Subject: a small walking humanoid for our studies

Hello,

We are a university group studying how people react to a robot that shares their table. We need a small humanoid robot driven by hobby servos, with a head, two arms with gripping hands, and two walking legs. We would build five a year for our own experiments, and students will repair them between sessions.

It should look at people and objects through a camera, turn and nod its head, show simple signs with its eyes, speak, and notice an obstacle in front of it. It has to wave with a hand above its shoulder, hold 50 g in each hand, and take slow steps on a level, dry indoor table, lifting each foot clear. Stored movements are enough.

The robots live on shelves with 450 mm of headroom. Each should weigh no more than 2.2 kg, so that one person can lift it off the table easily. A session of standing, gesturing and some stepping lasts 24 minutes (0.4 h), and one charge should cover it. We already have balance chargers for two-cell, 7.4 V packs. Students must be able to charge the robot without opening it, and no mains adapter may fit the same socket.

We keep spare servos in the standard case: 40.4 x 20 mm, ear holes on 49.5 x 10 mm, a 5.9 mm output with 25 teeth, 1.96 N m at stall on 7.4 V. The main joints should fit that case.

Our workshop makes prototypes. One technician assembles everything with hand tools, and there is no money for moulds or other dedicated tooling. Materials and bought parts should stay below 900 euros a robot.

Could you send us a design?

Kind regards

## Design

**What one leg has to carry**

Walking decides most of this design. When a foot lifts, the other leg carries the whole robot: 2.2 kg x 9.81 = 21.6 N at the brief's limit. I allow 0.33 kg for each leg, which leaves 1.54 kg for the rest. The hips are 95 mm apart, so with the torso upright the standing hip holds (1.54 x 0.0475 + 0.33 x 0.095) x 9.81 = 1.0 N m sideways. A stocked servo stalls at 1.96 N m, and I count half of that as steady torque, 0.98 N m. That isn't enough. The two hip rolls therefore get a stronger servo in the same case, 3.2 N m at stall and 1.6 N m steady.

The other joints manage with the stocked servo:
- **Knee:** in a step the standing knee stays straight. On both feet, even if half the weight acted at the thigh's full length, 10.8 N x 57.5 mm = 0.62 N m.
- **Shoulder:** with the arm straight out, 0.23 kg at 85 mm and 50 g at 155 mm give 0.27 N m.
- **Hip pitch:** both arms held forward add 2 x 0.27 = 0.54 N m, even if one hip took it all.

**Eighteen axes in 408 mm**

Sixteen axes would be cheaper, with legs that only swing forward and back. But the inner edge of each sole pad is 30.5 mm from the robot's middle, and such legs can't move the weight sideways over it. Each leg therefore rolls at hip and ankle, and pitches at hip and knee. Each arm has shoulder pitch, shoulder roll, elbow and claw. The neck pans and tilts.

The hip roll servos lie on their sides in the pelvis. Standing on end, they would add about 26 mm of height. The yokes leave no room for the ear nearest the output, so the ten servos in limbs and hips lose it to one saw cut flush with the case. Keeping it would add at least 11 mm to the legs, because the ear's corner sweeps 19.3 mm from the axis and the bare case's only 13.8 mm. Together these would leave 5 mm at best of the shelf's 450 mm.

**A joint held on both sides**

The simplest joint hangs the next link from the servo's horn alone. The leg's load would then act about 24 mm from the horn and tilt the output with 21.6 x 0.024 = 0.52 N m. Instead, a U-shaped yoke, 52 mm over its cheeks, straddles the servo. One cheek takes an aluminium horn in a channel. The other runs on a 10.5 mm acetal bush, in a 10.85 mm bore, on a stub opposite the output. The case's corner sweeps 13.8 mm from the axis, and the yoke's base stands at 14.5 mm.

A nest round the servo's floor takes its torque, and two screws hold the remaining ear. In the pelvis, a rib 2.5 mm thick and 12.5 mm deep joins the two nests, so that the hips' torques don't rest on the 3 mm plate alone.

**Feet that stand without a sense of balance**

Stored movements need no balance sensor, but they do need wide feet. Each foot is 83 x 113 mm, with a rubber pad of 77 x 107 mm. The robot leans 18.5° at the standing ankle and throws that arm out. I estimate that its mass centre then lies 5 mm inside the pad's edge, 18.5 mm from the ankle axis. The ankle holds 21.6 x 0.0185 = 0.40 N m.

The ankle servo lies flat in the foot, which keeps the axis 14.6 mm above the table. Its horn drives a round tongue on the shin, and a second bush behind the tongue runs in a post of the sole.

**Arms and neck on a printed box**

An arm held straight out with its load tilts the shoulder by 0.37 N m, taken about the middle of its bearing in the torso wall. A 20 mm journal on the shoulder block runs in that wall, so the servo's bearings don't carry this alone. The two shoulder servos stand on end with their floors 48 mm apart, and the neck's pan servo hangs by its ears in a 28 mm wide tray between them.

A micro servo tilts the head: 0.17 kg x 9.81 x 67 mm x sin 30° = 0.06 N m, of 0.09 N m steady.

**Claws**

One micro servo drives one finger, and a 1:1 gear pair turns the other. The grip at the tips is 0.09 / (2 x 0.062) = 0.73 N a side. With a friction of 0.5 on rubber pads, the two sides hold 0.73 N, against 0.49 N for 50 g.

**Nylon for torque, PETG for boxes**

With five robots a year and no tooling, nearly every structural piece is printed. Sintering everything in nylon would be simplest, but the 900 euros speak against it for the large boxes. Torso, head, pelvis, feet and panels are PETG from a filament printer, with 2.4 mm walls on the shells. Pieces that take a horn's torque are sintered PA12, because a filament print would split between its layers along the channel. They are mostly printed with the joint axis upright, so that bores and stubs come out round.

Bearing bores that lie on their side in the filament printer get a 45° roof, so that no support roughens them. The bushes are turned acetal. Small steel plates, cut from sheet, spread the load of the screws that clamp the horns' arms at eight of the joints.

**Power, senses and leads**

The pack is 7.4 V, 1.3 Ah and 45 C, so it can give 58 A; its protection board opens at 50 A. All servos stalled together draw about 36 A. Legs and arms have separate fuses of 25 A and 20 A. The micro servos run on 5 V, and their plugs don't fit the 7.4 V sockets. A keyed M8 socket in the back leads to the pack's balance lead.

The head holds a camera and eighteen green lamps. The chest holds an ultrasonic sensor and a speaker.

Leads run outside the limbs in free loops. Each limb servo's lead turns through a groove in the yoke's base and is held by a clip on the nest.

**Building and repairing**

The controller goes into the torso on its inner frame. The pelvis with its hip servos, the neck's tray and the shoulder servos follow. Then come legs, arms, neck and head, and last the chest and back panels. Four screws open the back to reach the battery. A foot shell slides on over the knee servo, so replacing one means opening the knee first.

**Against the brief**

- **Height, 450 mm:** met, 408 mm.
- **Mass, 2.2 kg:** to be tested. Printed solid, the robot would weigh about 2.2 kg; sparse infill in the thick places saves some of that; how much must be worked out before release.
- **Camera, eyes, voice, obstacle sensing, turning and nodding:** met in hardware; the software is still to be written. The neck pans 80° and tilts 30° each way.
- **Waving above the shoulder:** met. The arm rises 150° from hanging.
- **50 g in each hand:** to be tested. The shoulder has ample torque, but the grip depends on the object's surface.
- **Slow steps:** to be tested. The margin is about 5 mm, and the free ankle reaches its 19° limit. The foot rises 57.5 x (1 - cos 50°) x cos 20° = 19 mm. Servo play and sag have yet to be set against both.
- **24 minutes:** to be tested. It allows 1.3 / 0.4 = 3.25 A on average. Steady walking at an estimated 4 A would last only about 20 minutes. The session's average must be summed first; above 3.25 A, pack and cradle must grow.
- **Charging closed, with no mains adapter fitting:** open. No mains adapter fits the M8 socket, but the group has yet to say whether its chargers charge through the balance plug. The lead from the charger to the socket isn't in the model yet.
- **Standard servo case:** met for all fifteen main joints, with seats for 40.4 x 20 mm and ear holes on 49.5 x 10 mm, though spares for ten of them need the saw cut, and two of those ten must be the stronger servo.
- **Five a year, hand assembly, no dedicated tooling:** met; the made pieces are printed, turned or cut from sheet.
- **Repairs between sessions:** not shown; the time to change each servo is still to be estimated.
- **900 euros:** not costed. Hobby servos, filament-printed boxes and the absence of tooling serve it, but prints and bought parts need pricing before release.

Some weak spots stay open. The neck isn't built for a fall on the head, so the safety lines described below must catch the robot before its head lands. A hanging claw is in the way of the leg, so the arm must swing out before the hip rolls; the software must enforce that.

There are no brakes, so the robot sags when it is switched off, and it could then topple onto a hand or off the table, as it could after a misstep. Protection against such a fall is missed. Before release the robot needs overhead safety lines from both sides of the torso, clear of the turning head and the raised arms, that have caught it in a trial fall; the model that follows has none. Lines that rise plumb won't do: the tilted head's corners sweep about 94 mm from the neck's axis, the torso's sides stand at 74 mm, and a raised forearm can bend in over the shoulder. The lines' path, their slack, what they hang from and their anchors on the printed torso have still to be worked out. The lines will also limit how far the robot can walk.

design.py (build123d, millimetres) builds the pieces and their assembly, and ends with product, the parts list, where each made piece names the folder of its shop programs. Its other words: bodies: what moves as one, the first standing still; joins: how the copies of a body hold; joints: a tree, each at 0 in the pose drawn; couples: gears, screws, belts and cables; cables: drawn only; order: each copy with the way it comes from, and how far; show: about six seconds of the product at work; yearly: how many are made in a year; spec: the ratings, loads, sizes and flows of such a product; drives: what moves each axis; tools: tool points with their payload. Part 1 of 3:

FILE: design.py
"""A tabletop humanoid of 18 hobby servos in printed brackets, with a camera head and two geared claws."""
import math
from functools import cache

from build123d import *


# ---- Walls, fits and screw holes
WALL = 2.4  # shells and panels: four beads
PLAY = 0.2  # printed pieces that are pushed together
RUN, JOURNAL_RUN, HUB_RUN = 0.35, 0.3, 0.6  # on the diameter: a bush in a printed bore, the shoulder's journal, and the neck's hub, which bears on nothing
GAP = 0.5  # between faces that pass each other
LEAD = 0.4  # lead-in chamfers
CLEAR_3, CLEAR_25, CLEAR_2 = 3.4, 2.9, 2.4  # clearance holes
PILOT_29, PILOT_22, PILOT_17 = 2.3, 1.75, 1.35  # pilots of the thread-forming screws
SINK_29, SINK_29_H = 6.2, 2.6  # counterbore for a pan head
INSERT_D, INSERT_L, SHORT_INSERT_L = 4, 5, 4  # M3 heat-set inserts
SMALL_INSERT_D, SMALL_INSERT_L = 3.5, 3  # M2.5 heat-set insert
BOSS_29, BOSS_22 = 7, 5  # screw bosses

# ---- Standard hobby servo: 25-tooth spline, ear holes on 49.5 x 10; z = 0 is the ears' underside
SERVO_L, SERVO_W = 40.4, 20
SERVO_NEAR = 10.1  # from the output's axis to the near end
SERVO_FAR = SERVO_L - SERVO_NEAR
SERVO_UP, SERVO_DOWN, LID_CHAMFER = 10, 26.7, 3
SERVO_SEAMS = (5, -17.5)  # lid and floor cap
EAR_L, EAR_T, EAR_HOLE = 7.05, 2.5, 4.4  # bare ears, without grommets
EAR_FLANGE_D, EAR_FLANGE_T = 6, 0.6  # the ear screws' collar covers the hole
EAR_PITCH, EAR_ACROSS = 49.5, 10
FAR_HOLES = [(SERVO_NEAR - SERVO_L / 2 - EAR_PITCH / 2, s * EAR_ACROSS / 2) for s in (-1, 1)]
NEAR_HOLES = [(x + EAR_PITCH, y) for x, y in FAR_HOLES]
COLLAR_D, COLLAR_H = 13, 1.6
SPLINE_D, SPLINE_TEETH, SPLINE_H = 5.9, 25, 3.8
SPLINE_SHANK, SHANK_THREAD = 3.5, 3  # below the teeth, in the case
SPLINE_TIP = SERVO_UP + COLLAR_H + SPLINE_H
LEAD_UP = 4  # the lead leaves the near end this far above the floor
HORN_WEB, HORN_T, HORN_W, HORN_BACK = 1.2, 3, 8.3, 5  # aluminium horns with one arm
HORN_TOP = SPLINE_TIP + HORN_WEB
SHORT_ARM, LONG_ARM, ARM_END = 10, 20, 3.5  # from the axis to the arm's M3 thread, and on to its end
DISC_D, DISC_T, DISC_CIRCLE = 20, 2.5, 14  # round horn with four holes
DISC_HOLES = [(a * DISC_CIRCLE / math.sqrt(8), b * DISC_CIRCLE / math.sqrt(8)) for a in (-1, 1) for b in (-1, 1)]
HORN_SUNK, HORN_FLOOR = 2, 2.2  # a horn lies this deep in its piece, under a floor this thick
CHEEK_GRIP, HUB_GRIP = 1.2, 2.4  # under the centre screw's head

# ---- Micro servo: 21-tooth spline, ear holes on 27.8
MICRO_L, MICRO_W, MICRO_NEAR = 22.8, 12.2, 6.1
MICRO_FAR = MICRO_L - MICRO_NEAR
MICRO_UP, MICRO_DOWN, MICRO_SEAMS = 6.8, 15.9, (3.6, -10.2)
MICRO_EAR_L, MICRO_EAR_HOLE, MICRO_FAR_HOLE, MICRO_NEAR_HOLE = 4.75, 2, -19.2, 8.6
MICRO_COLLAR_D, MICRO_COLLAR_H, MICRO_COVER_D = 11.6, 4, 5.6
MICRO_SPLINE_D, MICRO_TEETH, MICRO_SPLINE_H = 4.8, 21, 3
MICRO_TIP = MICRO_UP + MICRO_COLLAR_H + MICRO_SPLINE_H
MICRO_HORN_W, MICRO_HORN_TIP, MICRO_HORN_L, MICRO_HORN_T = 7.2, 4, 12, 1.5  # one tapered arm
MICRO_HORN_TOP = MICRO_TIP + HORN_WEB

# ---- Limb joint: z along the output, z = 0 midway between the cheeks; the yoke's base lies toward +x, the servo's far end toward -x
LIMB_W = 20
YOKE_SPAN = 52
CHEEK_T, CHEEK_END = 3.5, 8
YOKE_THROAT = 14.5  # from the axis to the base
YOKE_BEND, YOKE_INNER_BEND, CHEEK_CORNER = 5, 1.5, 2
SEAT_D = 8.5  # sunk seat of the centre screw
WINDOW_L, WINDOW_W = 6, 10.4  # recess of the black plate under the horn's screw
HORN_PLATE_L, HORN_PLATE_W = WINDOW_L - 2 * PLAY, WINDOW_W - 2 * PLAY
HORN_PLATE_T, HORN_PLATE_HOLE, HORN_PLATE_CORNER = 0.61, 3.2, 0.5
SERVO_Z = YOKE_SPAN / 2 - HORN_FLOOR - HORN_TOP
PLATE_IN = SERVO_Z - SERVO_DOWN
PLATE_OUT = CHEEK_T + GAP - YOKE_SPAN / 2
NEST_WALL, NEST_H, NEST_REACH, NEST_LIP_W = 1.6, 7.2, 7, 12  # the nest round the servo's floor cap; its walls end inside the yoke's sweep
NEST_W, NEST_END, NEST_TOP = SERVO_W + 2 * (PLAY + NEST_WALL), SERVO_NEAR + PLAY + NEST_WALL, PLATE_OUT + NEST_H
BLOCK_IN, BLOCK_OUT = SERVO_FAR + PLAY, 38  # the block under the far ear
CLIP_X, CLIP_L, CLIP_WAY, CLIP_T = -12, 4, 3.4, 1.2  # holds the lead on the nest's wall
LEAD_GROOVE_R, LEAD_GROOVE_Z, LEAD_GROOVE_W = 17.5, -17.5, 6.5  # the lead's room in the yoke's base
STUB_D, STUB_H = 7, 1.5  # carries the idler bush
BUSH_D, BUSH_BORE, BUSH_CHAMFER, BUSH_SINK_D = 10.5, 3.2, 0.3, 6.72  # countersunk for ISO 10642 M3
BUSH_L, BUSH_CUP = CHEEK_T + GAP - PLAY, STUB_H - PLAY
LINK_L, LINK_STEP = 57.5, 4  # axis to axis; the next yoke stands toward the idler side
YOKE_BASE, YOKE_GROOVE, YOKE_SCREW = 7, 1, 6.5
YOKE_SEAT = YOKE_THROAT + YOKE_BASE - YOKE_GROOVE
HIP_L, HIP_THROAT, HIP_CORNER, HIP_BEND = 45, 17, 5, 2
HIP_SCREW_L = 45  # from the back, through the hip block's base into the horn
HIP_SCREW_Z = SERVO_Z + HORN_TOP - HIP_SCREW_L
SHIN_L = 43

# ---- Foot: x outward from the ankle, z from the floor
FOOT_IN, FOOT_OUT, FOOT_H = 26.5, 56.5, 28
TOE_Y, HEEL_Y = -76, 37
FOOT_CORNER = 2.5
PAD_T, PAD_INSET, PAD_CORNER, PAD_HOLE = 1, 3, 3, 7
SOLE_T = 3.6
SOLE_TOP = PAD_T + SOLE_T
ANKLE_Z = SOLE_TOP + SERVO_W / 2
ANKLE_SERVO_Y = -LIMB_W / 2 - HORN_TOP
FOOT_W, FOOT_MID = FOOT_IN + FOOT_OUT, (FOOT_OUT - FOOT_IN) / 2
SLOT_OUT, SLOT_W = 40, 25
CLIP_NOTCH = ((9.5, 17.5), (0, 15.2))  # the shell passes over the shin's clip
FOOT_WAY, FOOT_WAY_L, FOOT_WAY_W = (-17.5, 20), 11, 4.5  # for the ankle's lead and its plug, behind the shin's sweep
SOLE_RELIEF, RELIEF_L = 1, 25.5  # under the shin's tongue and the horn with its screws
POST_L = 8  # posts under servo ears
IDLER_POST_W, IDLER_POST_T = 18, 6
ANKLE_BUSH_L, ANKLE_BUSH_SUNK, ANKLE_SINK_D, ANKLE_SINK_H = 10.5, 2, 6, 4  # it stands out behind the post, to be gripped
TOE_SCREW_X, TOE_SCREW_Z = 34.5, 7.5
SOLE_SCREWS = [(FOOT_MID + s * 32.5, y) for s in (-1, 1) for y in (-62, 28)]
SOLE_BOSS_D, SOLE_BOSS_TOP = 9, 6.6

# ---- Pose
SPLAY = 1  # each leg leans out
ARM_OUT = {1: 12, -1: 15}  # upper arms from the plumb line; 1 is the robot's left, at +x
FOREARM_OUT = {1: -3, -1: 3}

# ---- Pelvis and torso
HIP_X = 47.5
HIP_Z = ANKLE_Z + (HIP_L + LINK_L + SHIN_L) * math.cos(math.radians(SPLAY)) - LINK_STEP * math.sin(math.radians(SPLAY))
PELVIS_W, PELVIS_T, PELVIS_RISE = 132, 3, 11.5
PELVIS_FRONT, PELVIS_BACK = -39, 34
PELVIS_SCREWS = [(s * 60.5, y) for s in (-1, 1) for y in (-11, 29)]
PELVIS_LUGS, LUG_W, LUG_DROP, LUG_LEAN = ((37, -1), (24, 1)), 2.6, 5, 4
PELVIS_RIB_H = 12.5  # ties the two hip servos' side plates together, behind the leads' way
LEG_WAY_W, LEG_WAY_L, LEG_WAY_Y = 16, 28, 5  # the leg leads' way through pelvis and floor
TORSO_W, TORSO_H, SHELL_CORNER, RIM_CHAMFER = 148, 107, 3.5, 0.5
TORSO_FRONT, TORSO_BACK = -42, 38
TORSO_LOW = HIP_Z + PELVIS_RISE + PELVIS_T
TORSO_Z, TORSO_TOP = TORSO_LOW + TORSO_H / 2, TORSO_LOW + TORSO_H
ROOM_X, ROOM_Z = TORSO_W / 2 - WALL, TORSO_H / 2 - WALL
GUSSET, CORNER_SCREW = 23.5, (13, 4.3)  # panel screws, from the inner corner
RAIL, BACK_SCREW = 7.2, 3  # corner rails that take the back panel's screws
BACK_SCREWS = [(a * (ROOM_X - BACK_SCREW), b * (ROOM_Z - BACK_SCREW)) for a in (-1, 1) for b in (-1, 1)]
SHOULDER_DROP, SHOULDER_X = 21, 108
SHOULDER_UP = TORSO_H / 2 - SHOULDER_DROP
SHOULDER_Z = TORSO_Z + SHOULDER_UP
SLIDE_BY = 0.6  # the splines pass the walls as the servos slide in from the back
EAR_WAY, MICRO_EAR_WAY = 7, 4.6  # the way of an ear screw and its driver
BEARING_D, BEARING_L = 26, 5  # boss inside the wall, in which the shoulder's journal runs
PITCH_SERVO_X = ROOM_X - BEARING_L - SLIDE_BY - SPLINE_TIP
PAN_SERVO_UP = ROOM_Z - SLIDE_BY - SPLINE_TIP
HUB_D, HUB_END = 18, 81
ARM_WAY_D, ARM_WAY_Y = 12, 21
NECK_WAY, NECK_WAY_L, NECK_WAY_W = (-28, 30), 18, 8  # for the leads of head and neck, outside the sweep of the plinth's corners

# ---- Inner frame
FRAME_Y, FRAME_T = -18, 3
FRAME_X = ROOM_X - RAIL - PLAY
FRAME_FOOT_W, FRAME_FOOT_H = 7.4, 11  # the feet bury the tips of the pelvis screws
FRAME_HEADROOM = 0.8  # under the shell's roof: the frame seats on its feet alone
FRAME_SCREW_X, FRAME_LUG = 22, 10
DECK_W, DECK_T = 28, 7  # the pan servo's tray
DECK_NOTCH_W, DECK_NOTCH_L = 5, 4.2  # lets the servo's lead through
DECK_LUG_W, DECK_LUG_H, DECK_LUG_T, DECK_LUG_Y = 8, 15, 3.6, -8
DECK_SCREWS = [(s * (DECK_W + DECK_LUG_W) / 2, PAN_SERVO_UP - DECK_LUG_H / 2) for s in (-1, 1)]
FRAME_WINDOWS = [(0, -28, 80, 28), (0, 8, 30, 24), (-32, 17, 16, 36), (32, 17, 16, 36)]  # x, z, wide, high
BOARD_T, BOARD_CORNER, BOARD_HOLE = 1.6, 2, 3.2
CONTROLLER_W, CONTROLLER_H, CONTROLLER_UP, STANDOFF_H = 110, 44, -28, 6
CONTROLLER_HOLES = [(a * (CONTROLLER_W / 2 - 4), b * (CONTROLLER_H / 2 - 4)) for a in (-1, 1) for b in (-1, 1)]
CONTROLLER_Y = FRAME_Y + FRAME_T + STANDOFF_H
SOCKET_PITCH, SOCKET_ROW, SOCKET_H = 6.9, 16.3, 11  # keyed sockets, Molex KK 254
SMALL_SOCKETS, SMALL_SOCKET_H = ("left claw", "right claw", "neck tilt", "camera", "speaker"), 6  # JST PH: sockets of one series and pin count have the same volts and pins
SOCKET_PINS, XT60_PINS, SWITCH_TABS = 2.54, 7.2, 7  # from pin to pin
XT60_H = 24  # with the pack's plug on it, through which the cores run straight
LEG_CHANNELS = ["left hip roll", "left hip pitch", "left knee", "left ankle", "right ankle", "right knee", "right hip pitch", "right hip roll"]
ARM_CHANNELS = ["left shoulder pitch", "left shoulder roll", "left elbow", "left claw", "neck pan", "neck tilt", "right claw", "right elbow", "right shoulder roll", "right shoulder pitch"]
SOCKETS = {name: ((k - (len(row) - 1) / 2) * SOCKET_PITCH, s * SOCKET_ROW) for s, row in ((1, LEG_CHANNELS), (-1, ARM_CHANNELS)) for k, name in enumerate(row)}
SOCKETS.update(speaker=(-31.5, 17.5), sonar=(31.5, 15), camera=(38.6, 15), eyes=(45, -10.3), switch=(38.6, -17.5), battery=(-50, 0))

# ---- Chest and back
GRILLE_UP, GRILLE_D, GRILLE_PITCH, GRILLE_BAR = -6.5, 15, 4.3, 2.9
SPEAKER_D, SPEAKER_H, SPEAKER_RIM_T, SPEAKER_OPEN, SPEAKER_CUP = 28, 5, 1.2, 24, 13.5
SPEAKER_LIFT, SPEAKER_SCREW_X, CLAMP_T, CLAMP_BOSS_H = 1, 19, 2, 4.6
GASKET_T = 1.5  # foam, squeezed to SPEAKER_LIFT
SONAR_UP, SONAR_PITCH, CAN_D, CAN_L, CAN_PROUD, MESH_D = -37.5, 26, 16, 12, 1.6, 12.5
SONAR_W, SONAR_H, SONAR_HOLE, SONAR_PLUG = 45, 20, 2, 14  # HC-SR04, its pins upward
SONAR_HOLES = [(a * 20.5, b * 8.25) for a in (-1, 1) for b in (-1, 1)]
BATTERY_L, BATTERY_H, BATTERY_T, BATTERY_UP = 72, 34, 14, -28
CRADLE_T, BAR_W, BAR_T = 1.8, 12, 3
CUSHION_L, CUSHION_T, BAR_GAP = 60, 3, 2  # foam between bar and battery, squeezed to the gap
BAR_SCREW_X = BATTERY_L / 2 + 2 * PLAY + BOSS_29 / 2
SWITCH_AT, SWITCH_CUT, SWITCH_DEEP = (-46, 8), (19.2, 13), 17
CHARGE_AT, CHARGE_HOLE = (46, 8), 10.2  # M8 A-coded socket, which no mains adapter fits
CHARGE_THREAD, CHARGE_MATE, CHARGE_DEEP, CHARGE_FACE, CHARGE_TAIL, CHARGE_CUP, CHARGE_CIRCLE = 10, 8, 7, 3, 12, 3, 3.4
VENT_UP, VENT_PITCH, VENT_W, VENT_L, VENTS = 34, 7, 2.5, 16, 11
LIP_H, LIP_T, LIP_L = 2, 1.8, 60

# ---- Neck and head
PLINTH_W, PLINTH_FRONT, PLINTH_BACK, PLINTH_H, PLINTH_EDGE = 45, -18, 23, 6.5, 2
TILT_UP = 14.5  # above the torso's top
NECK_SPAN, NECK_W, NECK_THROAT, NECK_FLOOR, NECK_EYE = 40.5, 13, 11.2, 1.6, 15
NECK_BASE = 4
TILT_SERVO_X = NECK_SPAN / 2 - NECK_FLOOR - MICRO_HORN_TOP
NECK_PLATE_OUT = CHEEK_T + GAP - NECK_SPAN / 2
STOP_FRONT, STOP_UP = -14, 5.9  # the yoke's bridge lands on the side plate just past 30 degrees, forward and back
NECK_NOTCH_Y, NECK_NOTCH_W = -8, 4.4  # for the tilt servo's lead
NECK_LIP_L = 3  # the side plate reaches over the tilt servo's floor cap, and holds its near end down on the bed
NECK_POST_W, NECK_POST_TOP, NECK_POST_CORNER = 9, 17.5, 4
STEM_W, STEM_H, STEM_CORNER = 14, 4.6, 2
STEM_SUNK, STEM_SCREW_UP = 10, 6  # the tenon in the head's floor, and its cross screw
HEAD_W, HEAD_H, HEAD_D = 110, 90, 50
HEAD_UP = NECK_POST_TOP + STEM_H + HEAD_H / 2  # from the tilt axis to the head's middle
HEAD_GUSSET_L, HEAD_BOSS_W, HEAD_BOSS_H = 7, 22, STEM_SUNK + WALL
HEAD_WAY_L, HEAD_WAY_W, HEAD_WAY_Y = 15, 7, 16  # lets the plugs through
EYE_X, EYE_W, LAMP_PITCH = 19.5, 24, 7.7
LAMPS = [(s * EYE_X + i * LAMP_PITCH, j * LAMP_PITCH) for s in (-1, 1) for j in (1, 0, -1) for i in (-1, 0, 1)]
LAMP_LEGS, LAMP_HOLE = 2.54, 0.9
EYE_BOARD_W, EYE_BOARD_H, EYE_BOARD_DOWN, EYE_BOARD_GAP = 82, 44, 5, 4.4
EYE_SOCKET = (0, -22)
EYE_HOLES = [(a * (EYE_BOARD_W / 2 - 4), b * (EYE_BOARD_H / 2 - 4) - EYE_BOARD_DOWN) for a in (-1, 1) for b in (-1, 1)]
LENS_UP, LENS_D, LENS_L = 36, 8, 7
CAMERA_W, CAMERA_H, CAMERA_DOWN = 30, 22, 5.5
CAMERA_HOLES = [(s * 12, -CAMERA_DOWN) for s in (-1, 1)]
CAMERA_GAP = LENS_L - WALL + 3 * PLAY  # the lens lies just under the face

# ---- Claw
GEAR_MODULE, GEAR_TEETH, GEAR_BACKLASH = 1, 14, 0.15
GEAR_T = 7
PIVOT_Y = GEAR_MODULE * GEAR_TEETH / 2
FINGER_PIVOTS = [(-PIVOT_Y, 1), (-PIVOT_Y, -1), (PIVOT_Y, -1)]  # y, and front or back; the fourth is the servo's spline
CLAW_X = -47.5  # the finger pivots, from the elbow
PALM_DRIVE, PALM_IDLE, PALM_END, PALM_PLATE, PALM_GUSSET = 15.5, -18, -53.5, 3.7, 7
ARM_T, ARM_GAP = 4, 0.4
PALM_Z = (PALM_PLATE + PLAY + MICRO_DOWN + MICRO_HORN_TOP - HORN_SUNK - ARM_GAP) / 2
ARM_Z = PALM_Z + ARM_GAP
CLAW_SERVO_Z = ARM_Z + HORN_SUNK - MICRO_HORN_TOP
EAR_LUG_H = 6.5  # takes the near ear's screw, behind the palm's face
ARM_ANGLE, ARM_L, FINGER_W, ARM_HUB, ARM_NECK = 32, 24.4, 9.5, 11, 7.5
DRIVE_HORN_TURN = -90 - ARM_ANGLE
BAR_FROM, PEG, BACK_PEG_L = 15, 6, 4.5
PEG_AT = (BAR_FROM + ARM_L) / 2
SLEEVE_D, SLEEVE_L, SLEEVE_BORE, SLEEVE_SINK, SLEEVE_RUN = 5, 3, 2.7, 6, 0.2
PRONG_INNER, PRONG_OUTER = ((11.5, -38), (2.5, -62)), ((21, -37), (10.5, -66.5))  # belly and tip: outward, up
FORK_GAP, FORK_ROOT, SINGLE_T = 12, 4, 10
GRIP_W, GRIP_T, GRIP_SUNK, GRIP_ARC = 8, 1.5, 1, 45  # rubber strips let into the prongs' inner faces
FORK_GRIPS = [s * (FORK_GAP + GRIP_W) / 2 for s in (-1, 1)]

LOW = (Align.CENTER, Align.CENTER, Align.MIN)
HIGH = (Align.CENTER, Align.CENTER, Align.MAX)
CUT = Mode.SUBTRACT
X, Y, Z = Vector(1, 0, 0), Vector(0, 1, 0), Vector(0, 0, 1)


# ---- Features
def block(x, y, z, mode=Mode.ADD):
    """A box between two values on each axis."""
    with Locations(tuple(sum(pair) / 2 for pair in (x, y, z))):
        Box(*(abs(b - a) for a, b in (x, y, z)), mode=mode)


def boss(at, way, d, length, mode=Mode.ADD):
    with Locations(Plane(at, z_dir=way)):
        Cylinder(d / 2, length, align=LOW, mode=mode)


def bore(at, way, d, depth, lead=0.0):
    """A hole from a point on a face, with a lead-in at its mouth."""
    boss(at, way, d, depth, CUT)
    if lead:
        with Locations(Plane(at, z_dir=way)):
            Cone(d / 2 + lead, d / 2, lead, align=LOW, mode=CUT)


def lying_bore(at, way, up, d, depth):
    """A bearing bore that lies on the filament printer: its roof is two slopes of 45 degrees and a short bridge, so that no support roughens it."""
    bore(at, way, d, depth, LEAD)
    flank, roof = d / math.sqrt(8), d / 2 + LEAD
    with BuildSketch(Plane(at, up, way)) as gable:
        Polygon((flank, -flank), (roof, roof - 2 * flank), (roof, 2 * flank - roof), (flank, flank), align=None)
    extrude(gable.sketch, amount=depth, mode=CUT)


def both(size):
    return -size / 2, size / 2


def across(y):
    """A sketch plane at y, with the product's x and z as its axes; its normal points to the front."""
    return Plane.XZ.offset(-y)


def corner_screws(w, h):
    a, b = CORNER_SCREW
    return [(i * (w / 2 - WALL - u), j * (h / 2 - WALL - v)) for i in (-1, 1) for j in (-1, 1) for u, v in ((a, b), (b, a))]


def gussets(w, h, plane, leg=GUSSET):
    x, z = w / 2 - WALL / 2, h / 2 - WALL / 2
    with BuildSketch(plane) as corners:
        for i, j in ((1, 1), (-1, 1), (-1, -1), (1, -1)):
            points = [(i * x, j * z), (i * (x - leg - WALL), j * z), (i * x, j * (z - leg - WALL))]
            Polygon(*points[::i * j], align=None)
    return corners.sketch


def serration(d, teeth, plane):
    with BuildSketch(plane) as star:
        Polygon(*[Vector(d / 2 - 0.3 * (k % 2), 0).rotate(Axis.Z, 180 * k / teeth) for k in range(2 * teeth)], align=None)
    return star.sketch


def channel(plane, width, mouth, reach, tip=None):
    """A horn or a stub slides along this from the mouth, which is flared, until it meets the end. With a tip, it narrows beyond the axis."""
    half = (width + PLAY) / 2
    edge = [(-mouth, half + 0.8), (1.2 - mouth, half), *([(0, half)] if tip else []), (reach + PLAY / 2, ((tip or width) + PLAY) / 2)]
    with BuildSketch(plane) as way:
        Polygon(*[(x, -y) for x, y in edge], *edge[::-1], align=None)
    return way.sketch


def disc_seat(face):
    """Pilots of the four screws that come through a round horn, and the centre screw's hole. The face's normal points into the piece."""
    for hole in DISC_HOLES:
        bore(face.from_local_coords(hole), face.z_dir, PILOT_22, POST_L, LEAD)
    bore(face.origin, face.z_dir, CLEAR_3, LIMB_W)


def hub_seat(z):
    """Takes a round horn from below, and the centre screw from above."""
    disc_seat(Plane.XY.offset(z))
    bore((0, 0, z + HUB_GRIP), Z, SINK_29, LIMB_W)


def micro_horn_outline(plane, play=0.0):
    with BuildSketch(plane) as outline:
        edge = [(0, (MICRO_HORN_W + play) / 2), (MICRO_HORN_L + play / 2, (MICRO_HORN_TIP + play) / 2)]
        Polygon(*[(x, -y) for x, y in edge], *edge[::-1], align=None)
        fillet(outline.vertices().group_by(Axis.X)[-1], 1.5)
        Circle((MICRO_HORN_W + play) / 2)
    return outline.sketch


def idler_stub(at, way, plate):
    """Stands out from a side plate of that thickness; the insert for the bush's screw goes into it."""
    end = Vector(at) + way * STUB_H
    with Locations(Plane(end, z_dir=-way)):
        Cone(STUB_D / 2 - LEAD, STUB_D / 2, LEAD, align=LOW)
    boss(at, way, STUB_D, STUB_H - LEAD)
    bore(end, -way, INSERT_D, STUB_H + plate)


@cache
def servo_holder(clips=(), lip=True):
    """The nest round a limb servo's floor cap takes its torque; the block under its ear takes the screws. The servo shuts the clips over its own lead."""
    room = SERVO_W / 2 + PLAY
    with BuildPart() as holder:
        with BuildSketch(Plane.XY.offset(PLATE_OUT)):
            edge = [(NEST_END, NEST_LIP_W / 2), (NEST_REACH, NEST_W / 2), (-BLOCK_OUT, NEST_W / 2)]
            Polygon(*edge, *[(x, -y) for x, y in edge[::-1]], align=None)
        extrude(amount=PLATE_IN - PLATE_OUT)
        block((-BLOCK_OUT, NEST_REACH), both(NEST_W), (PLATE_IN, NEST_TOP))
        block((-BLOCK_IN, NEST_REACH), both(2 * room), (PLATE_IN, NEST_TOP), CUT)
        chamfer(holder.edges(Select.LAST).filter_by(Axis.X).filter_by(lambda e: abs(e.center().Y) < NEST_W / 2 - PLAY).group_by(Axis.Z)[-1], LEAD)
        if lip:
            block((SERVO_NEAR + PLAY, NEST_END), both(NEST_LIP_W), (PLATE_IN, PLATE_IN + LIP_H))
        block((-BLOCK_OUT, -BLOCK_IN), both(LIMB_W), (PLATE_OUT, SERVO_Z))
        for s in clips:
            length, outer = (CLIP_X - CLIP_L, CLIP_X), SERVO_W / 2 + CLIP_WAY
            block(length, (s * (room + LEAD), s * (outer + CLIP_T)), (NEST_TOP - NEST_WALL, NEST_TOP + CLIP_WAY + CLIP_T))
            block(length, (s * room, s * outer), (NEST_TOP, NEST_TOP + CLIP_WAY), CUT)
        idler_stub((0, 0, PLATE_OUT), -Z, PLATE_IN - PLATE_OUT)
        for x, y in FAR_HOLES:
            bore((x, y, SERVO_Z), -Z, PILOT_22, POST_L, LEAD)
    return holder.part


def fork(base, horn, throat=YOKE_THROAT, corner=CHEEK_CORNER, bend=YOKE_BEND, span=YOKE_SPAN, width=LIMB_W, end=CHEEK_END, floor=HORN_FLOOR, screw=CLEAR_3, eye=0):
    """A U that slides over a servo: the horn's channel and the centre screw in the upper cheek, the stub's channel and the idler's bore in the lower one.
    horn: its width, reach, width at the tip if it tapers, and thickness."""
    wide, reach, tip, thick = horn
    roof, lower = span / 2 - floor, CHEEK_T - span / 2
    with BuildPart() as u:
        with BuildSketch(Plane.XZ) as side:
            with Locations((-end, 0)):
                Rectangle(end + throat + base, span, align=(Align.MIN, Align.CENTER))
            with Locations((-end, lower)):
                Rectangle(end + throat, roof - HORN_SUNK - lower, align=Align.MIN, mode=CUT)
            fillet(side.vertices().group_by(Axis.X)[1], YOKE_INNER_BEND)
            fillet(side.vertices().group_by(Axis.X)[-1], bend)
        extrude(amount=width / 2, both=True)
        fillet(u.edges().filter_by(Axis.Z).group_by(Axis.X)[0], corner)
        if eye:
            boss((0, 0, -span / 2), Z, eye, CHEEK_T)
        bore((0, 0, span / 2), -Z, SEAT_D, floor - CHEEK_GRIP)
        extrude(channel(Plane.XY.offset(roof), wide, end, reach, tip), amount=-max(thick + PLAY / 2, HORN_SUNK), mode=CUT)
        bore((0, 0, roof), Z, screw, floor)
        extrude(channel(Plane.XY.offset(lower), STUB_D + PLAY, end, 0), amount=GAP - STUB_H - PLAY, mode=CUT)
        bore((0, 0, -span / 2), Z, BUSH_D + RUN, CHEEK_T, LEAD)
    return u.part


def limb_fork(base):
    """A second screw holds the horn's arm, through a plate in the cheek's recess. The base passes over the servo's lead."""
    with BuildPart() as u:
        add(fork(base, (HORN_W, SHORT_ARM + ARM_END, None, HORN_T)))
        with Locations((SHORT_ARM, 0, YOKE_SPAN / 2)):
            Box(WINDOW_L, WINDOW_W, HORN_FLOOR - CHEEK_GRIP, align=HIGH, mode=CUT)
        bore((SHORT_ARM, 0, YOKE_SPAN / 2), -Z, CLEAR_3, HORN_FLOOR)
        bore((0, 0, LEAD_GROOVE_Z), Z, 2 * LEAD_GROOVE_R, LEAD_GROOVE_W)
    return u.part


# ---- Limbs
@cache
def make_link():
    """Left thigh or upper arm: holds one servo and straddles the next."""
    with BuildPart() as link:
        add(servo_holder(clips=(1,)))
        with Locations((-LINK_L, 0, -LINK_STEP)):
            add(limb_fork(LINK_L - BLOCK_OUT - YOKE_THROAT))
    return link.part


def make_mirrored_link():
    """Right thigh or upper arm."""
    with BuildPart() as link:
        add(mirror(make_link(), Plane.XZ, mode=Mode.PRIVATE))
    return link.part


def make_yoke():
    """Hip pitch or shoulder roll: its groove sits on the hip block or the shoulder block."""
    with BuildPart() as yoke:
        add(limb_fork(YOKE_BASE))
        block((YOKE_SEAT, YOKE_SEAT + YOKE_GROOVE), both(LIMB_W), both(LIMB_W + PLAY), CUT)
        for z in both(2 * YOKE_SCREW):
            bore((YOKE_THROAT, 0, z), X, CLEAR_3, YOKE_BASE)
            bore((YOKE_THROAT, 0, z), X, SINK_29, SINK_29_H)
    return yoke.part


def make_horn_plate():
    with BuildPart() as plate:
        with BuildSketch():
            RectangleRounded(HORN_PLATE_L, HORN_PLATE_W, HORN_PLATE_CORNER)
            Circle(HORN_PLATE_HOLE / 2, mode=CUT)
        extrude(amount=HORN_PLATE_T)
    return plate.part


def make_hip_block():
    """The horn's long arm enters the base, where a screw from the back takes it."""
    foot = HIP_L - YOKE_SEAT
    with BuildPart() as hip:
        add(fork(foot - HIP_THROAT, (HORN_W, LONG_ARM + ARM_END, None, HORN_T), HIP_THROAT, HIP_CORNER, HIP_BEND))
        bore((LONG_ARM, 0, HIP_SCREW_Z), Z, CLEAR_3, HIP_SCREW_L + 2 * LEAD)
        bore((LONG_ARM, 0, HIP_SCREW_Z), -Z, SINK_29, 2 * CHEEK_T)
        for y in both(2 * YOKE_SCREW):
            bore((foot, y, 0), -X, PILOT_29, foot - HIP_THROAT, LEAD)
    return hip.part


def make_shoulder_block():
    """Its journal runs in the torso's wall, which carries the arm with the servo's bearings. z = 0 is the pitch servo's ear."""
    wall, neck, seat = TORSO_W / 2 - PITCH_SERVO_X, HUB_END - PITCH_SERVO_X, SHOULDER_X - YOKE_SEAT - PITCH_SERVO_X
    with BuildPart() as shoulder:
        boss((0, 0, HORN_TOP), Z, DISC_D, wall - HORN_TOP)
        chamfer(shoulder.edges().filter_by(GeomType.CIRCLE), LEAD)
        boss((0, 0, wall), Z, HUB_D, neck - wall)
        with BuildSketch(Plane.XY.offset(neck)):
            RectangleRounded(LIMB_W, LIMB_W, CHEEK_CORNER)
        extrude(amount=seat - neck)
        chamfer(shoulder.faces().sort_by(Axis.Z)[-1].edges(), LEAD)
        chamfer(shoulder.faces().filter_by(Plane.XY).filter_by_position(Axis.Z, neck - PLAY, neck + PLAY)[0].outer_wire().edges(), 2 * LEAD)
        hub_seat(HORN_TOP)
        for y in both(2 * YOKE_SCREW):
            bore((0, y, seat), -Z, PILOT_29, POST_L, LEAD)
    return shoulder.part


@cache
def make_left_shin():
    """Holds the knee servo; its round tongue takes the ankle's horn in front and the ankle's bush behind."""
    front = -LIMB_W / 2
    with BuildPart() as shin:
        boss((-SHIN_L, front, 0), Y, DISC_D, LIMB_W)
        block((-BLOCK_OUT, -BLOCK_IN), both(LIMB_W), both(DISC_D), CUT)
        add(servo_holder(clips=(1,)))
        disc_seat(Plane((-SHIN_L, front, 0), X, Y))
        bore((-SHIN_L, -front, 0), -Y, BUSH_D + PLAY, ANKLE_BUSH_SUNK, LEAD)
    return shin.part


def make_right_shin():
    with BuildPart() as shin:
        add(mirror(make_left_shin(), Plane.XZ, mode=Mode.PRIVATE))
    return shin.part


def make_forearm():
    """Holds the elbow servo. The claw's servo slides into the palm from below, its collar in the front plate's notch."""
    back, front, ears = PALM_PLATE - PALM_Z, CLAW_SERVO_Z + MICRO_UP + PLAY, CLAW_SERVO_Z + EAR_T
    far, near = PIVOT_Y + MICRO_FAR_HOLE, PIVOT_Y + MICRO_NEAR_HOLE
    pocket = (PALM_END, CLAW_X + MICRO_W / 2 + PLAY)
    with BuildPart() as forearm:
        add(servo_holder(clips=(-1, 1)))
        block((PALM_END, -BLOCK_OUT), (PALM_IDLE, PALM_DRIVE), both(2 * PALM_Z))
        with BuildSketch(Plane.XY.offset(-PALM_Z)):  # gussets from the block out to the palm's edges
            Polygon((-BLOCK_OUT, LIMB_W / 2), (PALM_GUSSET - BLOCK_OUT, LIMB_W / 2), (-BLOCK_OUT, PALM_DRIVE), align=None)
            Polygon((-BLOCK_OUT, -LIMB_W / 2), (-BLOCK_OUT, -PALM_DRIVE), (PALM_GUSSET - BLOCK_OUT, -LIMB_W / 2), align=None)
        extrude(amount=PALM_Z + SERVO_Z)
        boss((CLAW_X, near, ears), Z, BOSS_22, EAR_LUG_H)
        block(pocket, (PIVOT_Y - MICRO_FAR - PLAY, PIVOT_Y + MICRO_NEAR + PLAY), (back, front), CUT)
        block(pocket, (PALM_IDLE, PALM_DRIVE), (back, ears), CUT)  # room for the ears, their screws and the lead
        block((PALM_END, CLAW_X), (PIVOT_Y - MICRO_COLLAR_D / 2 - PLAY, PIVOT_Y + MICRO_COLLAR_D / 2 + PLAY), (front, PALM_Z), CUT)
        bore((CLAW_X, PIVOT_Y, front), Z, MICRO_COLLAR_D + 2 * PLAY, PALM_Z - front)
        cover = PIVOT_Y - MICRO_COLLAR_D / 2 - MICRO_COVER_D * 0.65 - PLAY
        block((PALM_END, CLAW_X + MICRO_COVER_D / 2 + PLAY), (cover, PIVOT_Y), (front, PALM_Z), CUT)
        for y in (far, near):
            bore((CLAW_X, y, ears), Z, PILOT_17, EAR_LUG_H, LEAD)
            bore((CLAW_X, y, -PALM_Z), Z, MICRO_EAR_WAY, PALM_PLATE)
        for y, side in FINGER_PIVOTS:
            bore((CLAW_X, y, side * PALM_Z), -side * Z, SMALL_INSERT_D, PALM_PLATE)
    return forearm.part


# ---- Claw: each piece about its pivot, hanging toward -y
def gear_outline(phase):
    """Involute teeth, 20 degrees."""
    pitch = GEAR_MODULE * GEAR_TEETH / 2
    base, tip, root = pitch * math.cos(math.radians(20)), pitch + GEAR_MODULE, pitch - 1.25 * GEAR_MODULE
    involute = lambda r: math.degrees(math.tan(math.acos(base / r)) - math.acos(base / r))
    half = lambda r: 90 / GEAR_TEETH - math.degrees(GEAR_BACKLASH / 4 / pitch) + involute(pitch) - involute(r)
    polar = lambda r, a: Vector(r, 0).rotate(Axis.Z, a)
    with BuildSketch() as gear:
        with BuildLine():
            for k in range(GEAR_TEETH):
                mid, step = phase + 360 * k / GEAR_TEETH, 360 / GEAR_TEETH
                for s in (-1, 1):
                    Line(polar(root, mid + s * half(base)), polar(base, mid + s * half(base)))
                    ThreePointArc(*[polar(r, mid + s * half(r)) for r in (base, pitch + 0.2, tip)])
                Line(polar(tip, mid - half(tip)), polar(tip, mid + half(tip)))
                Line(polar(root, mid + half(base)), polar(root, mid + step - half(base)))
        make_face()
    return gear.sketch


def along_arm(side, length, aside=0.0):
    """A point on a finger's arm; side 1 leans toward +x."""
    return Vector(side * aside, -length).rotate(Axis.Z, side * ARM_ANGLE)


def finger_arm(side, peg):
    """Hub and arm on z = 0, with the square peg that enters the finger below."""
    with BuildPart() as arm:
        with BuildSketch():
            Circle(ARM_HUB / 2)
            edge = [(ARM_NECK / 2, 0), (FINGER_W / 2, -BAR_FROM), (FINGER_W / 2, -ARM_L)]
            Polygon(*[(-x, y) for x, y in edge], *edge[::-1], align=None, rotation=side * ARM_ANGLE)
        extrude(amount=ARM_T)
        with Locations(Location(along_arm(side, PEG_AT), side * ARM_ANGLE)):
            Box(PEG, PEG, peg, align=HIGH)
        chamfer(arm.faces().sort_by(Axis.Z)[0].edges(), LEAD)
    return arm.part


def sleeve_bore():
    bore((0, 0, 0), Z, SLEEVE_D + SLEEVE_RUN, ARM_T, LEAD)
    bore((0, 0, PALM_Z + SLEEVE_L - ARM_Z - PLAY), Z, SLEEVE_SINK, GEAR_T)


def gear_arm(side, phase):
    peg = 2 * ARM_Z - BACK_PEG_L - GAP
    with BuildPart() as arm:
        add(finger_arm(side, peg))
        extrude(gear_outline(phase), amount=GEAR_T)
        bore(along_arm(side, PEG_AT) - Z * peg, Z, PILOT_29, POST_L, LEAD)
    return arm.part


def make_drive_gear():
    """The claw servo's horn lies in a pocket along its arm."""
    with BuildPart() as gear:
        add(gear_arm(-1, 0))
        extrude(micro_horn_outline(Plane.XY.rotated((0, 0, DRIVE_HORN_TURN)), PLAY), amount=HORN_SUNK, mode=CUT)
        bore((0, 0, 0), Z, CLEAR_25, ARM_T)
        bore((0, 0, HORN_SUNK + CHEEK_GRIP), Z, SLEEVE_SINK, GEAR_T)
    return gear.part


def make_idler_gear():
    with BuildPart() as gear:
        add(gear_arm(1, 180 / GEAR_TEETH))
        sleeve_bore()
    return gear.part


def make_back_arm():
    with BuildPart() as arm:
        add(finger_arm(0, BACK_PEG_L))
        sleeve_bore()
        bore((0, -PEG_AT, ARM_T), -Z, CLEAR_3, ARM_T + BACK_PEG_L)
    return arm.part


PRONG_FACE = ThreePointArc(along_arm(1, ARM_L, -FINGER_W / 2), *PRONG_INNER)
GRIP_R = PRONG_FACE.radius + GRIP_SUNK
GRIP_SEAT = Plane(PRONG_FACE.arc_center, Vector(PRONG_INNER[1]) - PRONG_FACE.arc_center, Z).location  # a strip runs up from the tip


def prong_outline():
    inner, outer = along_arm(1, ARM_L, -FINGER_W / 2), along_arm(1, ARM_L, FINGER_W / 2)
    with BuildSketch() as prong:
        with BuildLine():
            add(PRONG_FACE)
            Line(PRONG_INNER[1], PRONG_OUTER[1])
            ThreePointArc(*PRONG_OUTER[::-1], outer)
            Line(outer, inner)
        make_face()
    return prong.sketch


def grip_strip(width, arc):
    with BuildPart() as strip:
        with BuildSketch(Plane.XZ):
            with Locations((GRIP_R, 0)):
                Rectangle(GRIP_T, width, align=(Align.MAX, Align.CENTER))
        revolve(axis=Axis.Z, revolution_arc=arc)
    return strip.part


def make_finger_pad():
    """Curved about the prong's centre, as it lies glued in."""
    return grip_strip(GRIP_W, GRIP_ARC)


def finger(thick, grips, gap=0.0):
    """Prong and cross bar; the bar's square hole takes the pegs of both arms. With a gap, the prong is forked."""
    with BuildPart() as part:
        extrude(prong_outline(), amount=thick / 2, both=True)
        if gap:
            with Locations(Location(along_arm(1, ARM_L + FORK_ROOT), ARM_ANGLE)):
                Box(8 * FINGER_W, 8 * FINGER_W, gap, align=(Align.CENTER, Align.MAX, Align.CENTER), mode=CUT)
        with Locations(*[GRIP_SEAT * Pos(0, 0, z) * Rot(0, 0, -1) for z in grips]):  # the pads' beds run out at the tip
            add(grip_strip(GRIP_W + PLAY, GRIP_ARC + 1.5), mode=CUT)
        with Locations(Location(along_arm(1, PEG_AT), ARM_ANGLE)):
            Box(FINGER_W, ARM_L - BAR_FROM, 2 * ARM_Z)
            Box(PEG + PLAY, PEG + PLAY, 2 * ARM_Z, mode=CUT)
    return part.part


def make_fork_finger():
    return finger(2 * (ARM_Z + ARM_T), FORK_GRIPS, FORK_GAP)


def make_single_finger():
    return finger(SINGLE_T, [0])


# ---- Feet
@cache
def make_left_sole():
    """Carries the ankle servo on two posts, the ankle's idler post, and the lugs of the toe panel."""
    inset, top = WALL + PLAY, ANKLE_Z + SERVO_W / 2
    posts = (ANKLE_SERVO_Y - POST_L, ANKLE_SERVO_Y)
    with BuildPart() as sole:
        block((inset - FOOT_IN, FOOT_OUT - inset), (TOE_Y + WALL, HEEL_Y - inset), (PAD_T, SOLE_TOP))
        chamfer(sole.edges().filter_by(Axis.Z), LEAD)
        block((BLOCK_IN, BLOCK_OUT), posts, (SOLE_TOP, top))
        block((-SERVO_NEAR - PLAY, -SERVO_NEAR - PLAY - BLOCK_OUT + BLOCK_IN), posts, (SOLE_TOP, top))
        for x, z in FAR_HOLES + NEAR_HOLES:
            bore((-x, ANKLE_SERVO_Y, ANKLE_Z + z), -Y, PILOT_22, POST_L, LEAD)
        face = LIMB_W / 2 + GAP
        bore((0, face, ANKLE_Z), -Y, DISC_D + 2 * SOLE_RELIEF, RELIEF_L)
        block(both(IDLER_POST_W), (face, face + IDLER_POST_T), (SOLE_TOP, ANKLE_Z))
        boss((0, face, ANKLE_Z), Y, IDLER_POST_W, IDLER_POST_T)
        lying_bore((0, face + IDLER_POST_T, ANKLE_Z), -Y, Z, BUSH_D + RUN, IDLER_POST_T)
        for x in both(2 * TOE_SCREW_X):
            block((FOOT_MID + x - 4, FOOT_MID + x + 4), (TOE_Y + WALL, TOE_Y + WALL + POST_L), (SOLE_TOP, TOE_SCREW_Z + 4))
            bore((FOOT_MID + x, TOE_Y + WALL, TOE_SCREW_Z), Y, INSERT_D, INSERT_L + 1.5)
        for x, y in SOLE_SCREWS:
            boss((x, y, SOLE_TOP), Z, SOLE_BOSS_D, SOLE_BOSS_TOP - SOLE_TOP)
            bore((x, y, PAD_T), Z, CLEAR_3, SOLE_BOSS_TOP)
            bore((x, y, PAD_T), Z, SINK_29, SINK_29_H)
    return sole.part


def make_right_sole():
    with BuildPart() as sole:
        add(mirror(make_left_sole(), Plane.YZ, mode=Mode.PRIVATE))
    return sole.part


@cache
def make_left_foot_shell():
    roof = FOOT_H - WALL
    with BuildPart() as shell:
        block((-FOOT_IN, FOOT_OUT), (TOE_Y, HEEL_Y), (PAD_T, FOOT_H))
        top = shell.faces().sort_by(Axis.Z)[-1].edges()
        fillet(top.filter_by(Axis.Y), FOOT_CORNER)
        chamfer(shell.faces().sort_by(Axis.Y)[0].edges().filter_by(lambda e: e.center().Z > 2 * PAD_T), RIM_CHAMFER)
        block((WALL - FOOT_IN, FOOT_OUT - WALL), (TOE_Y, HEEL_Y - WALL), (PAD_T, roof), CUT)
        block((WALL - FOOT_IN, SLOT_OUT), both(SLOT_W), (roof, FOOT_H), CUT)
        block(*CLIP_NOTCH, (roof, FOOT_H), CUT)
        with BuildSketch(Plane.XY.offset(roof)):
            with Locations(FOOT_WAY):
                SlotOverall(FOOT_WAY_L, FOOT_WAY_W)
        extrude(amount=WALL, mode=CUT)
        chamfer(shell.edges(Select.LAST).filter_by(Plane.XY).filter_by(lambda e: (e.center() - Vector(*FOOT_WAY, roof)).length < FOOT_WAY_L / 2 + WALL / 2), LEAD)
        block((WALL - FOOT_IN, FOOT_OUT - WALL), (TOE_Y + WALL, TOE_Y + WALL + LIP_T), (roof - LIP_H, roof))  # backs the toe panel
        for x, y in SOLE_SCREWS:
            wall = FOOT_MID + math.copysign(FOOT_W / 2 - WALL, x - FOOT_MID)
            boss((x, y, SOLE_BOSS_TOP), Z, BOSS_29, roof - SOLE_BOSS_TOP)
            block((x, wall), (y - LIP_T / 2, y + LIP_T / 2), (SOLE_BOSS_TOP, roof))
            bore((x, y, SOLE_BOSS_TOP), Z, PILOT_29, POST_L, LEAD)
    return shell.part


def make_right_foot_shell():
    with BuildPart() as shell:
        add(mirror(make_left_foot_shell(), Plane.YZ, mode=Mode.PRIVATE))
    return shell.part


def make_toe_panel():
    """Panels lie with their outer face on z = 0 and their inside toward +z."""
    with BuildPart() as panel:
        with BuildSketch():
            with Locations((0, PAD_T)):
                RectangleRounded(FOOT_W - 2 * (WALL + PLAY), FOOT_H - WALL - PLAY - PAD_T, 0.8, align=(Align.CENTER, Align.MIN))
            with Locations(*[(x, TOE_SCREW_Z) for x in both(2 * TOE_SCREW_X)]):
                Circle(CLEAR_3 / 2, mode=CUT)
        extrude(amount=WALL)
        chamfer(panel.faces().sort_by(Axis.Z)[0].outer_wire().edges(), LEAD)
    return panel.part


PAD_W, PAD_L = FOOT_W - 2 * PAD_INSET, HEEL_Y - TOE_Y - 2 * PAD_INSET
PAD_HOLES = [(x - FOOT_MID, y - (TOE_Y + HEEL_Y) / 2) for x, y in SOLE_SCREWS]


def make_sole_pad():
    with BuildPart() as pad:
        with BuildSketch():
            RectangleRounded(PAD_W, PAD_L, PAD_CORNER)
            with Locations(*PAD_HOLES):
                Circle(PAD_HOLE / 2, mode=CUT)
        extrude(amount=PAD_T)
    return pad.part


def make_idler_bush():
    """Its cup sits on a stub, and the cheek runs on its rim."""
    with BuildPart() as bush:
        Cylinder(BUSH_D / 2, BUSH_L, align=LOW)
        chamfer(bush.edges().filter_by(GeomType.CIRCLE), BUSH_CHAMFER)
        with Locations((0, 0, BUSH_L)):
            CounterSinkHole(BUSH_BORE / 2, BUSH_SINK_D / 2, counter_sink_angle=90)
        bore((0, 0, 0), Z, STUB_D + PLAY, BUSH_CUP)
    return bush.part


def make_ankle_bush():
    """Sits in the shin's tongue, and runs in the whole thickness of the sole's post."""
    with BuildPart() as bush:
        Cylinder(BUSH_D / 2, ANKLE_BUSH_L, align=LOW)
        chamfer(bush.edges().filter_by(GeomType.CIRCLE), BUSH_CHAMFER)
        with Locations((0, 0, ANKLE_BUSH_L)):
            CounterBoreHole(BUSH_BORE / 2, ANKLE_SINK_D / 2, ANKLE_SINK_H)
    return bush.part


# ---- Pelvis and torso: about the hips' axes, and about the middle of the chest
def hip_frame(s):
    return Plane((s * HIP_X, 0, 0), s * X, -Y).location


def leg_way(z):
    with BuildSketch(Plane.XY.offset(z)) as way:
        with Locations((0, LEG_WAY_Y)):
            RectangleRounded(LEG_WAY_W, LEG_WAY_L, 4)
    return way.sketch


def make_pelvis():
    lid = -SERVO_Z - SERVO_UP - PLAY
    with BuildPart() as pelvis:
        with BuildSketch(Plane.XY.offset(PELVIS_RISE)):
            with Locations((0, (PELVIS_FRONT + PELVIS_BACK) / 2)):
                RectangleRounded(PELVIS_W, PELVIS_BACK - PELVIS_FRONT, SHELL_CORNER)
            with Locations(*PELVIS_SCREWS):
                Circle(CLEAR_3 / 2, mode=CUT)
        extrude(amount=PELVIS_T)
        extrude(leg_way(PELVIS_RISE), amount=PELVIS_T, mode=CUT)
        for s in (-1, 1):
            with Locations(hip_frame(s)):
                add(servo_holder(lip=False))  # the servo slides in from the side, behind the lugs
            block((s * (HIP_X - BLOCK_OUT), s * HIP_X), (-SERVO_Z, -PLATE_OUT), (SERVO_W / 2, PELVIS_RISE))
            with BuildSketch(across(lid)):  # slanted lugs in front of the servo's lid
                for x, lean in PELVIS_LUGS:
                    points = [(x + LUG_W / 2, 0), (x - LUG_W / 2, 0), (x + lean * LUG_LEAN - LUG_W / 2, -LUG_DROP), (x + lean * LUG_LEAN + LUG_W / 2, -LUG_DROP)]
                    Polygon(*[(s * u, PELVIS_RISE + v) for u, v in points][::s], align=None)
            extrude(amount=LUG_W)
        block(both(2 * (HIP_X - BLOCK_OUT)), (-PLATE_IN, -PLATE_OUT), (PELVIS_RISE - PELVIS_RIB_H, PELVIS_RISE))
    return pelvis.part

def make_torso_shell():
    seat = TORSO_FRONT + WALL
    with BuildPart() as shell:
        with BuildSketch(across(TORSO_BACK)):
            RectangleRounded(TORSO_W, TORSO_H, SHELL_CORNER)
            RectangleRounded(2 * ROOM_X, 2 * ROOM_Z, SHELL_CORNER - WALL, mode=CUT)
        extrude(amount=TORSO_BACK - TORSO_FRONT)
        chamfer(shell.faces().sort_by(Axis.Y)[0].outer_wire().edges(), RIM_CHAMFER)
        extrude(gussets(TORSO_W, TORSO_H, across(FRAME_Y)), amount=FRAME_Y - seat)  # the chest panel's seat, and the frame's stop
        for x, z in corner_screws(TORSO_W, TORSO_H):
            bore((x, seat, z), Y, INSERT_D, INSERT_L + 1.5)
        for x, z in BACK_SCREWS:
            a, b = math.copysign(1, x), math.copysign(1, z)
            block((a * (ROOM_X - RAIL), a * ROOM_X), (FRAME_Y, TORSO_BACK), (b * (ROOM_Z - RAIL), b * ROOM_Z))
            bore((x, TORSO_BACK, z), -Y, INSERT_D, INSERT_L + 1.5)
        for s in (-1, 1):
            x = s * FRAME_SCREW_X
            block((x - FRAME_LUG / 2, x + FRAME_LUG / 2), (seat, FRAME_Y), (ROOM_Z - FRAME_LUG, ROOM_Z))
            bore((x, FRAME_Y, ROOM_Z - FRAME_LUG / 2), -Y, PILOT_29, POST_L, LEAD)
            boss((s * ROOM_X, 0, SHOULDER_UP), -s * X, BEARING_D, BEARING_L)
            block((s * (ROOM_X - BEARING_L), s * ROOM_X), both(BEARING_D), (SHOULDER_UP, ROOM_Z))  # ties the boss to the corner rail
            lying_bore((s * TORSO_W / 2, 0, SHOULDER_UP), -s * X, Y, DISC_D + JOURNAL_RUN, WALL + BEARING_L)
            bore((s * TORSO_W / 2, ARM_WAY_Y, SHOULDER_UP), -s * X, ARM_WAY_D, WALL, LEAD)
            bore((s * ROOM_X, ARM_WAY_Y, SHOULDER_UP), s * X, ARM_WAY_D, WALL, LEAD)
            for z, y in FAR_HOLES + NEAR_HOLES:
                bore((s * TORSO_W / 2, y, SHOULDER_UP + z), -s * X, EAR_WAY, WALL + RAIL)
        bore((0, 0, TORSO_H / 2), -Z, DISC_D + HUB_RUN, WALL, LEAD)
        with BuildSketch(Plane.XY.offset(ROOM_Z)):
            with Locations(NECK_WAY):
                SlotOverall(NECK_WAY_L, NECK_WAY_W)
        extrude(amount=WALL, mode=CUT)
        chamfer(shell.edges(Select.LAST).filter_by(Plane.XY).filter_by(lambda e: (e.center() - Vector(*NECK_WAY, ROOM_Z)).length < NECK_WAY_L), LEAD)
        extrude(leg_way(-ROOM_Z), amount=-WALL, mode=CUT)
        for x, y in PELVIS_SCREWS:
            bore((x, y, -ROOM_Z), -Z, CLEAR_3, WALL)
    return shell.part


def make_inner_frame():
    """Bulkhead with the posts of the shoulder servos, the seat of the pan tray, the controller's standoffs and two feet."""
    back, top = FRAME_Y + FRAME_T, ROOM_Z - FRAME_HEADROOM
    with BuildPart() as frame:
        with BuildSketch(across(back)):
            with Locations((0, (top - ROOM_Z) / 2)):
                Rectangle(2 * FRAME_X, top + ROOM_Z)
            for x, z, w, h in FRAME_WINDOWS:
                with Locations((x, z)):
                    RectangleRounded(w, h, 4, mode=CUT)
        extrude(amount=FRAME_T)
        chamfer(frame.faces().sort_by(Axis.Y)[0].outer_wire().edges(), LEAD)
        for x, z in DECK_SCREWS:
            block((x - DECK_LUG_W / 2, x + DECK_LUG_W / 2), (back, DECK_LUG_Y), (PAN_SERVO_UP - DECK_LUG_H, PAN_SERVO_UP))
            bore((x, DECK_LUG_Y, z), -Y, PILOT_29, POST_L, LEAD)
        block(both(DECK_W + 2 * PLAY), (FRAME_Y, DECK_LUG_Y), (PAN_SERVO_UP - DECK_T, top), CUT)
        for s in (-1, 1):
            post = (s * (PITCH_SERVO_X - POST_L), s * PITCH_SERVO_X)
            block(post, (back, SERVO_W / 2), (SHOULDER_UP - BLOCK_OUT, top))
            block(post, (-SERVO_W / 2 - PLAY, SERVO_W / 2), (SHOULDER_UP - BLOCK_IN, SHOULDER_UP + SERVO_NEAR + PLAY), CUT)
            for z, y in FAR_HOLES + NEAR_HOLES:
                bore((s * PITCH_SERVO_X, y, SHOULDER_UP + z), -s * X, PILOT_22, POST_L, LEAD)
            block((s * (FRAME_X - FRAME_FOOT_W), s * FRAME_X), (back, PELVIS_BACK), (-ROOM_Z, FRAME_FOOT_H - ROOM_Z))
            bore((s * FRAME_SCREW_X, back, ROOM_Z - FRAME_LUG / 2), -Y, CLEAR_3, FRAME_T)
        for x, y in PELVIS_SCREWS:
            bore((x, y, -ROOM_Z), Z, PILOT_29, FRAME_FOOT_H, LEAD)
        for x, z in CONTROLLER_HOLES:
            boss((x, back, CONTROLLER_UP + z), Y, BOSS_29, STANDOFF_H)
            bore((x, CONTROLLER_Y, CONTROLLER_UP + z), -Y, PILOT_29, STANDOFF_H + FRAME_T, LEAD)
    return frame.part


def make_pan_tray():
    """Slides in from the back with the pan servo on it."""
    deck = (PAN_SERVO_UP - DECK_T, PAN_SERVO_UP)
    with BuildPart() as tray:
        block(both(DECK_W), (FRAME_Y, TORSO_BACK - GAP), deck)
        chamfer(tray.edges().filter_by(Axis.Z), LEAD)
        block(both(SERVO_W + 2 * PLAY), (-SERVO_NEAR - PLAY, BLOCK_IN), deck, CUT)
        block(both(DECK_NOTCH_W), (-SERVO_NEAR - PLAY - DECK_NOTCH_L, 0), deck, CUT)
        for y, x in FAR_HOLES + NEAR_HOLES:
            bore((x, -y, PAN_SERVO_UP), -Z, PILOT_22, DECK_T, LEAD)
        for x, z in DECK_SCREWS:
            block((x - DECK_LUG_W / 2, x + DECK_LUG_W / 2), (DECK_LUG_Y, DECK_LUG_Y + DECK_LUG_T), (PAN_SERVO_UP - DECK_LUG_H, PAN_SERVO_UP))
            bore((x, DECK_LUG_Y, z), Y, CLEAR_3, DECK_LUG_T)
    return tray.part


def front_panel(w, h):
    with BuildPart() as panel:
        with BuildSketch():
            RectangleRounded(w - 2 * (WALL + PLAY), h - 2 * (WALL + PLAY), SHELL_CORNER - WALL)
            with Locations(*corner_screws(w, h)):
                Circle(CLEAR_3 / 2, mode=CUT)
        extrude(amount=WALL)
        chamfer(panel.faces().sort_by(Axis.Z)[0].outer_wire().edges(), LEAD)
    return panel.part


def blind_boss(x, y, height, d=BOSS_22, pilot=PILOT_22):
    """A screw boss on a panel's inside; its pilot stops short of the outer face."""
    boss((x, y, WALL), Z, d, height)
    bore((x, y, WALL + height), -Z, pilot, min(height + WALL / 2, POST_L), LEAD)


SONAR_LIFT = CAN_L - CAN_PROUD - WALL


def make_chest_panel():
    with BuildPart() as panel:
        add(front_panel(TORSO_W, TORSO_H))
        boss((0, GRILLE_UP, WALL), Z, SPEAKER_D + PLAY + 2 * CRADLE_T, SPEAKER_LIFT + SPEAKER_RIM_T - PLAY)  # the speaker's seat
        bore((0, GRILLE_UP, WALL), Z, SPEAKER_D + 2 * PLAY, SPEAKER_H)
        with BuildSketch():  # a round opening with three bars across it
            with Locations((0, GRILLE_UP)):
                Circle(GRILLE_D / 2)
                with GridLocations(0, GRILLE_PITCH, 1, 3):
                    Rectangle(GRILLE_D + GAP, GRILLE_BAR, mode=CUT)
        extrude(amount=WALL, mode=CUT)
        for x in both(2 * SPEAKER_SCREW_X):
            blind_boss(x, GRILLE_UP, CLAMP_BOSS_H)
        for x in both(SONAR_PITCH):
            bore((x, SONAR_UP, WALL), -Z, CAN_D + 2 * PLAY, WALL, LEAD)
        for x, y in SONAR_HOLES:
            blind_boss(x, SONAR_UP + y, SONAR_LIFT, pilot=PILOT_17)
    return panel.part


def make_speaker_clamp():
    """Its collar presses the speaker's rim on the gasket. z = 0 lies on the bosses."""
    with BuildPart() as clamp:
        with BuildSketch():
            Circle(SPEAKER_D / 2)
            SlotCenterToCenter(2 * SPEAKER_SCREW_X, BOSS_29)
            with Locations(*[(x, 0) for x in both(2 * SPEAKER_SCREW_X)]):
                Circle(CLEAR_2 / 2, mode=CUT)
        extrude(amount=CLAMP_T)
        boss((0, 0, 0), -Z, SPEAKER_D, CLAMP_BOSS_H - SPEAKER_LIFT - SPEAKER_RIM_T)
        bore((0, 0, CLAMP_T), -Z, SPEAKER_OPEN, CLAMP_T + CLAMP_BOSS_H)
    return clamp.part


def make_speaker_gasket():
    with BuildPart() as gasket:
        with BuildSketch():
            Circle(SPEAKER_D / 2)
            Circle(SPEAKER_OPEN / 2, mode=CUT)
        extrude(amount=GASKET_T)
    return gasket.part
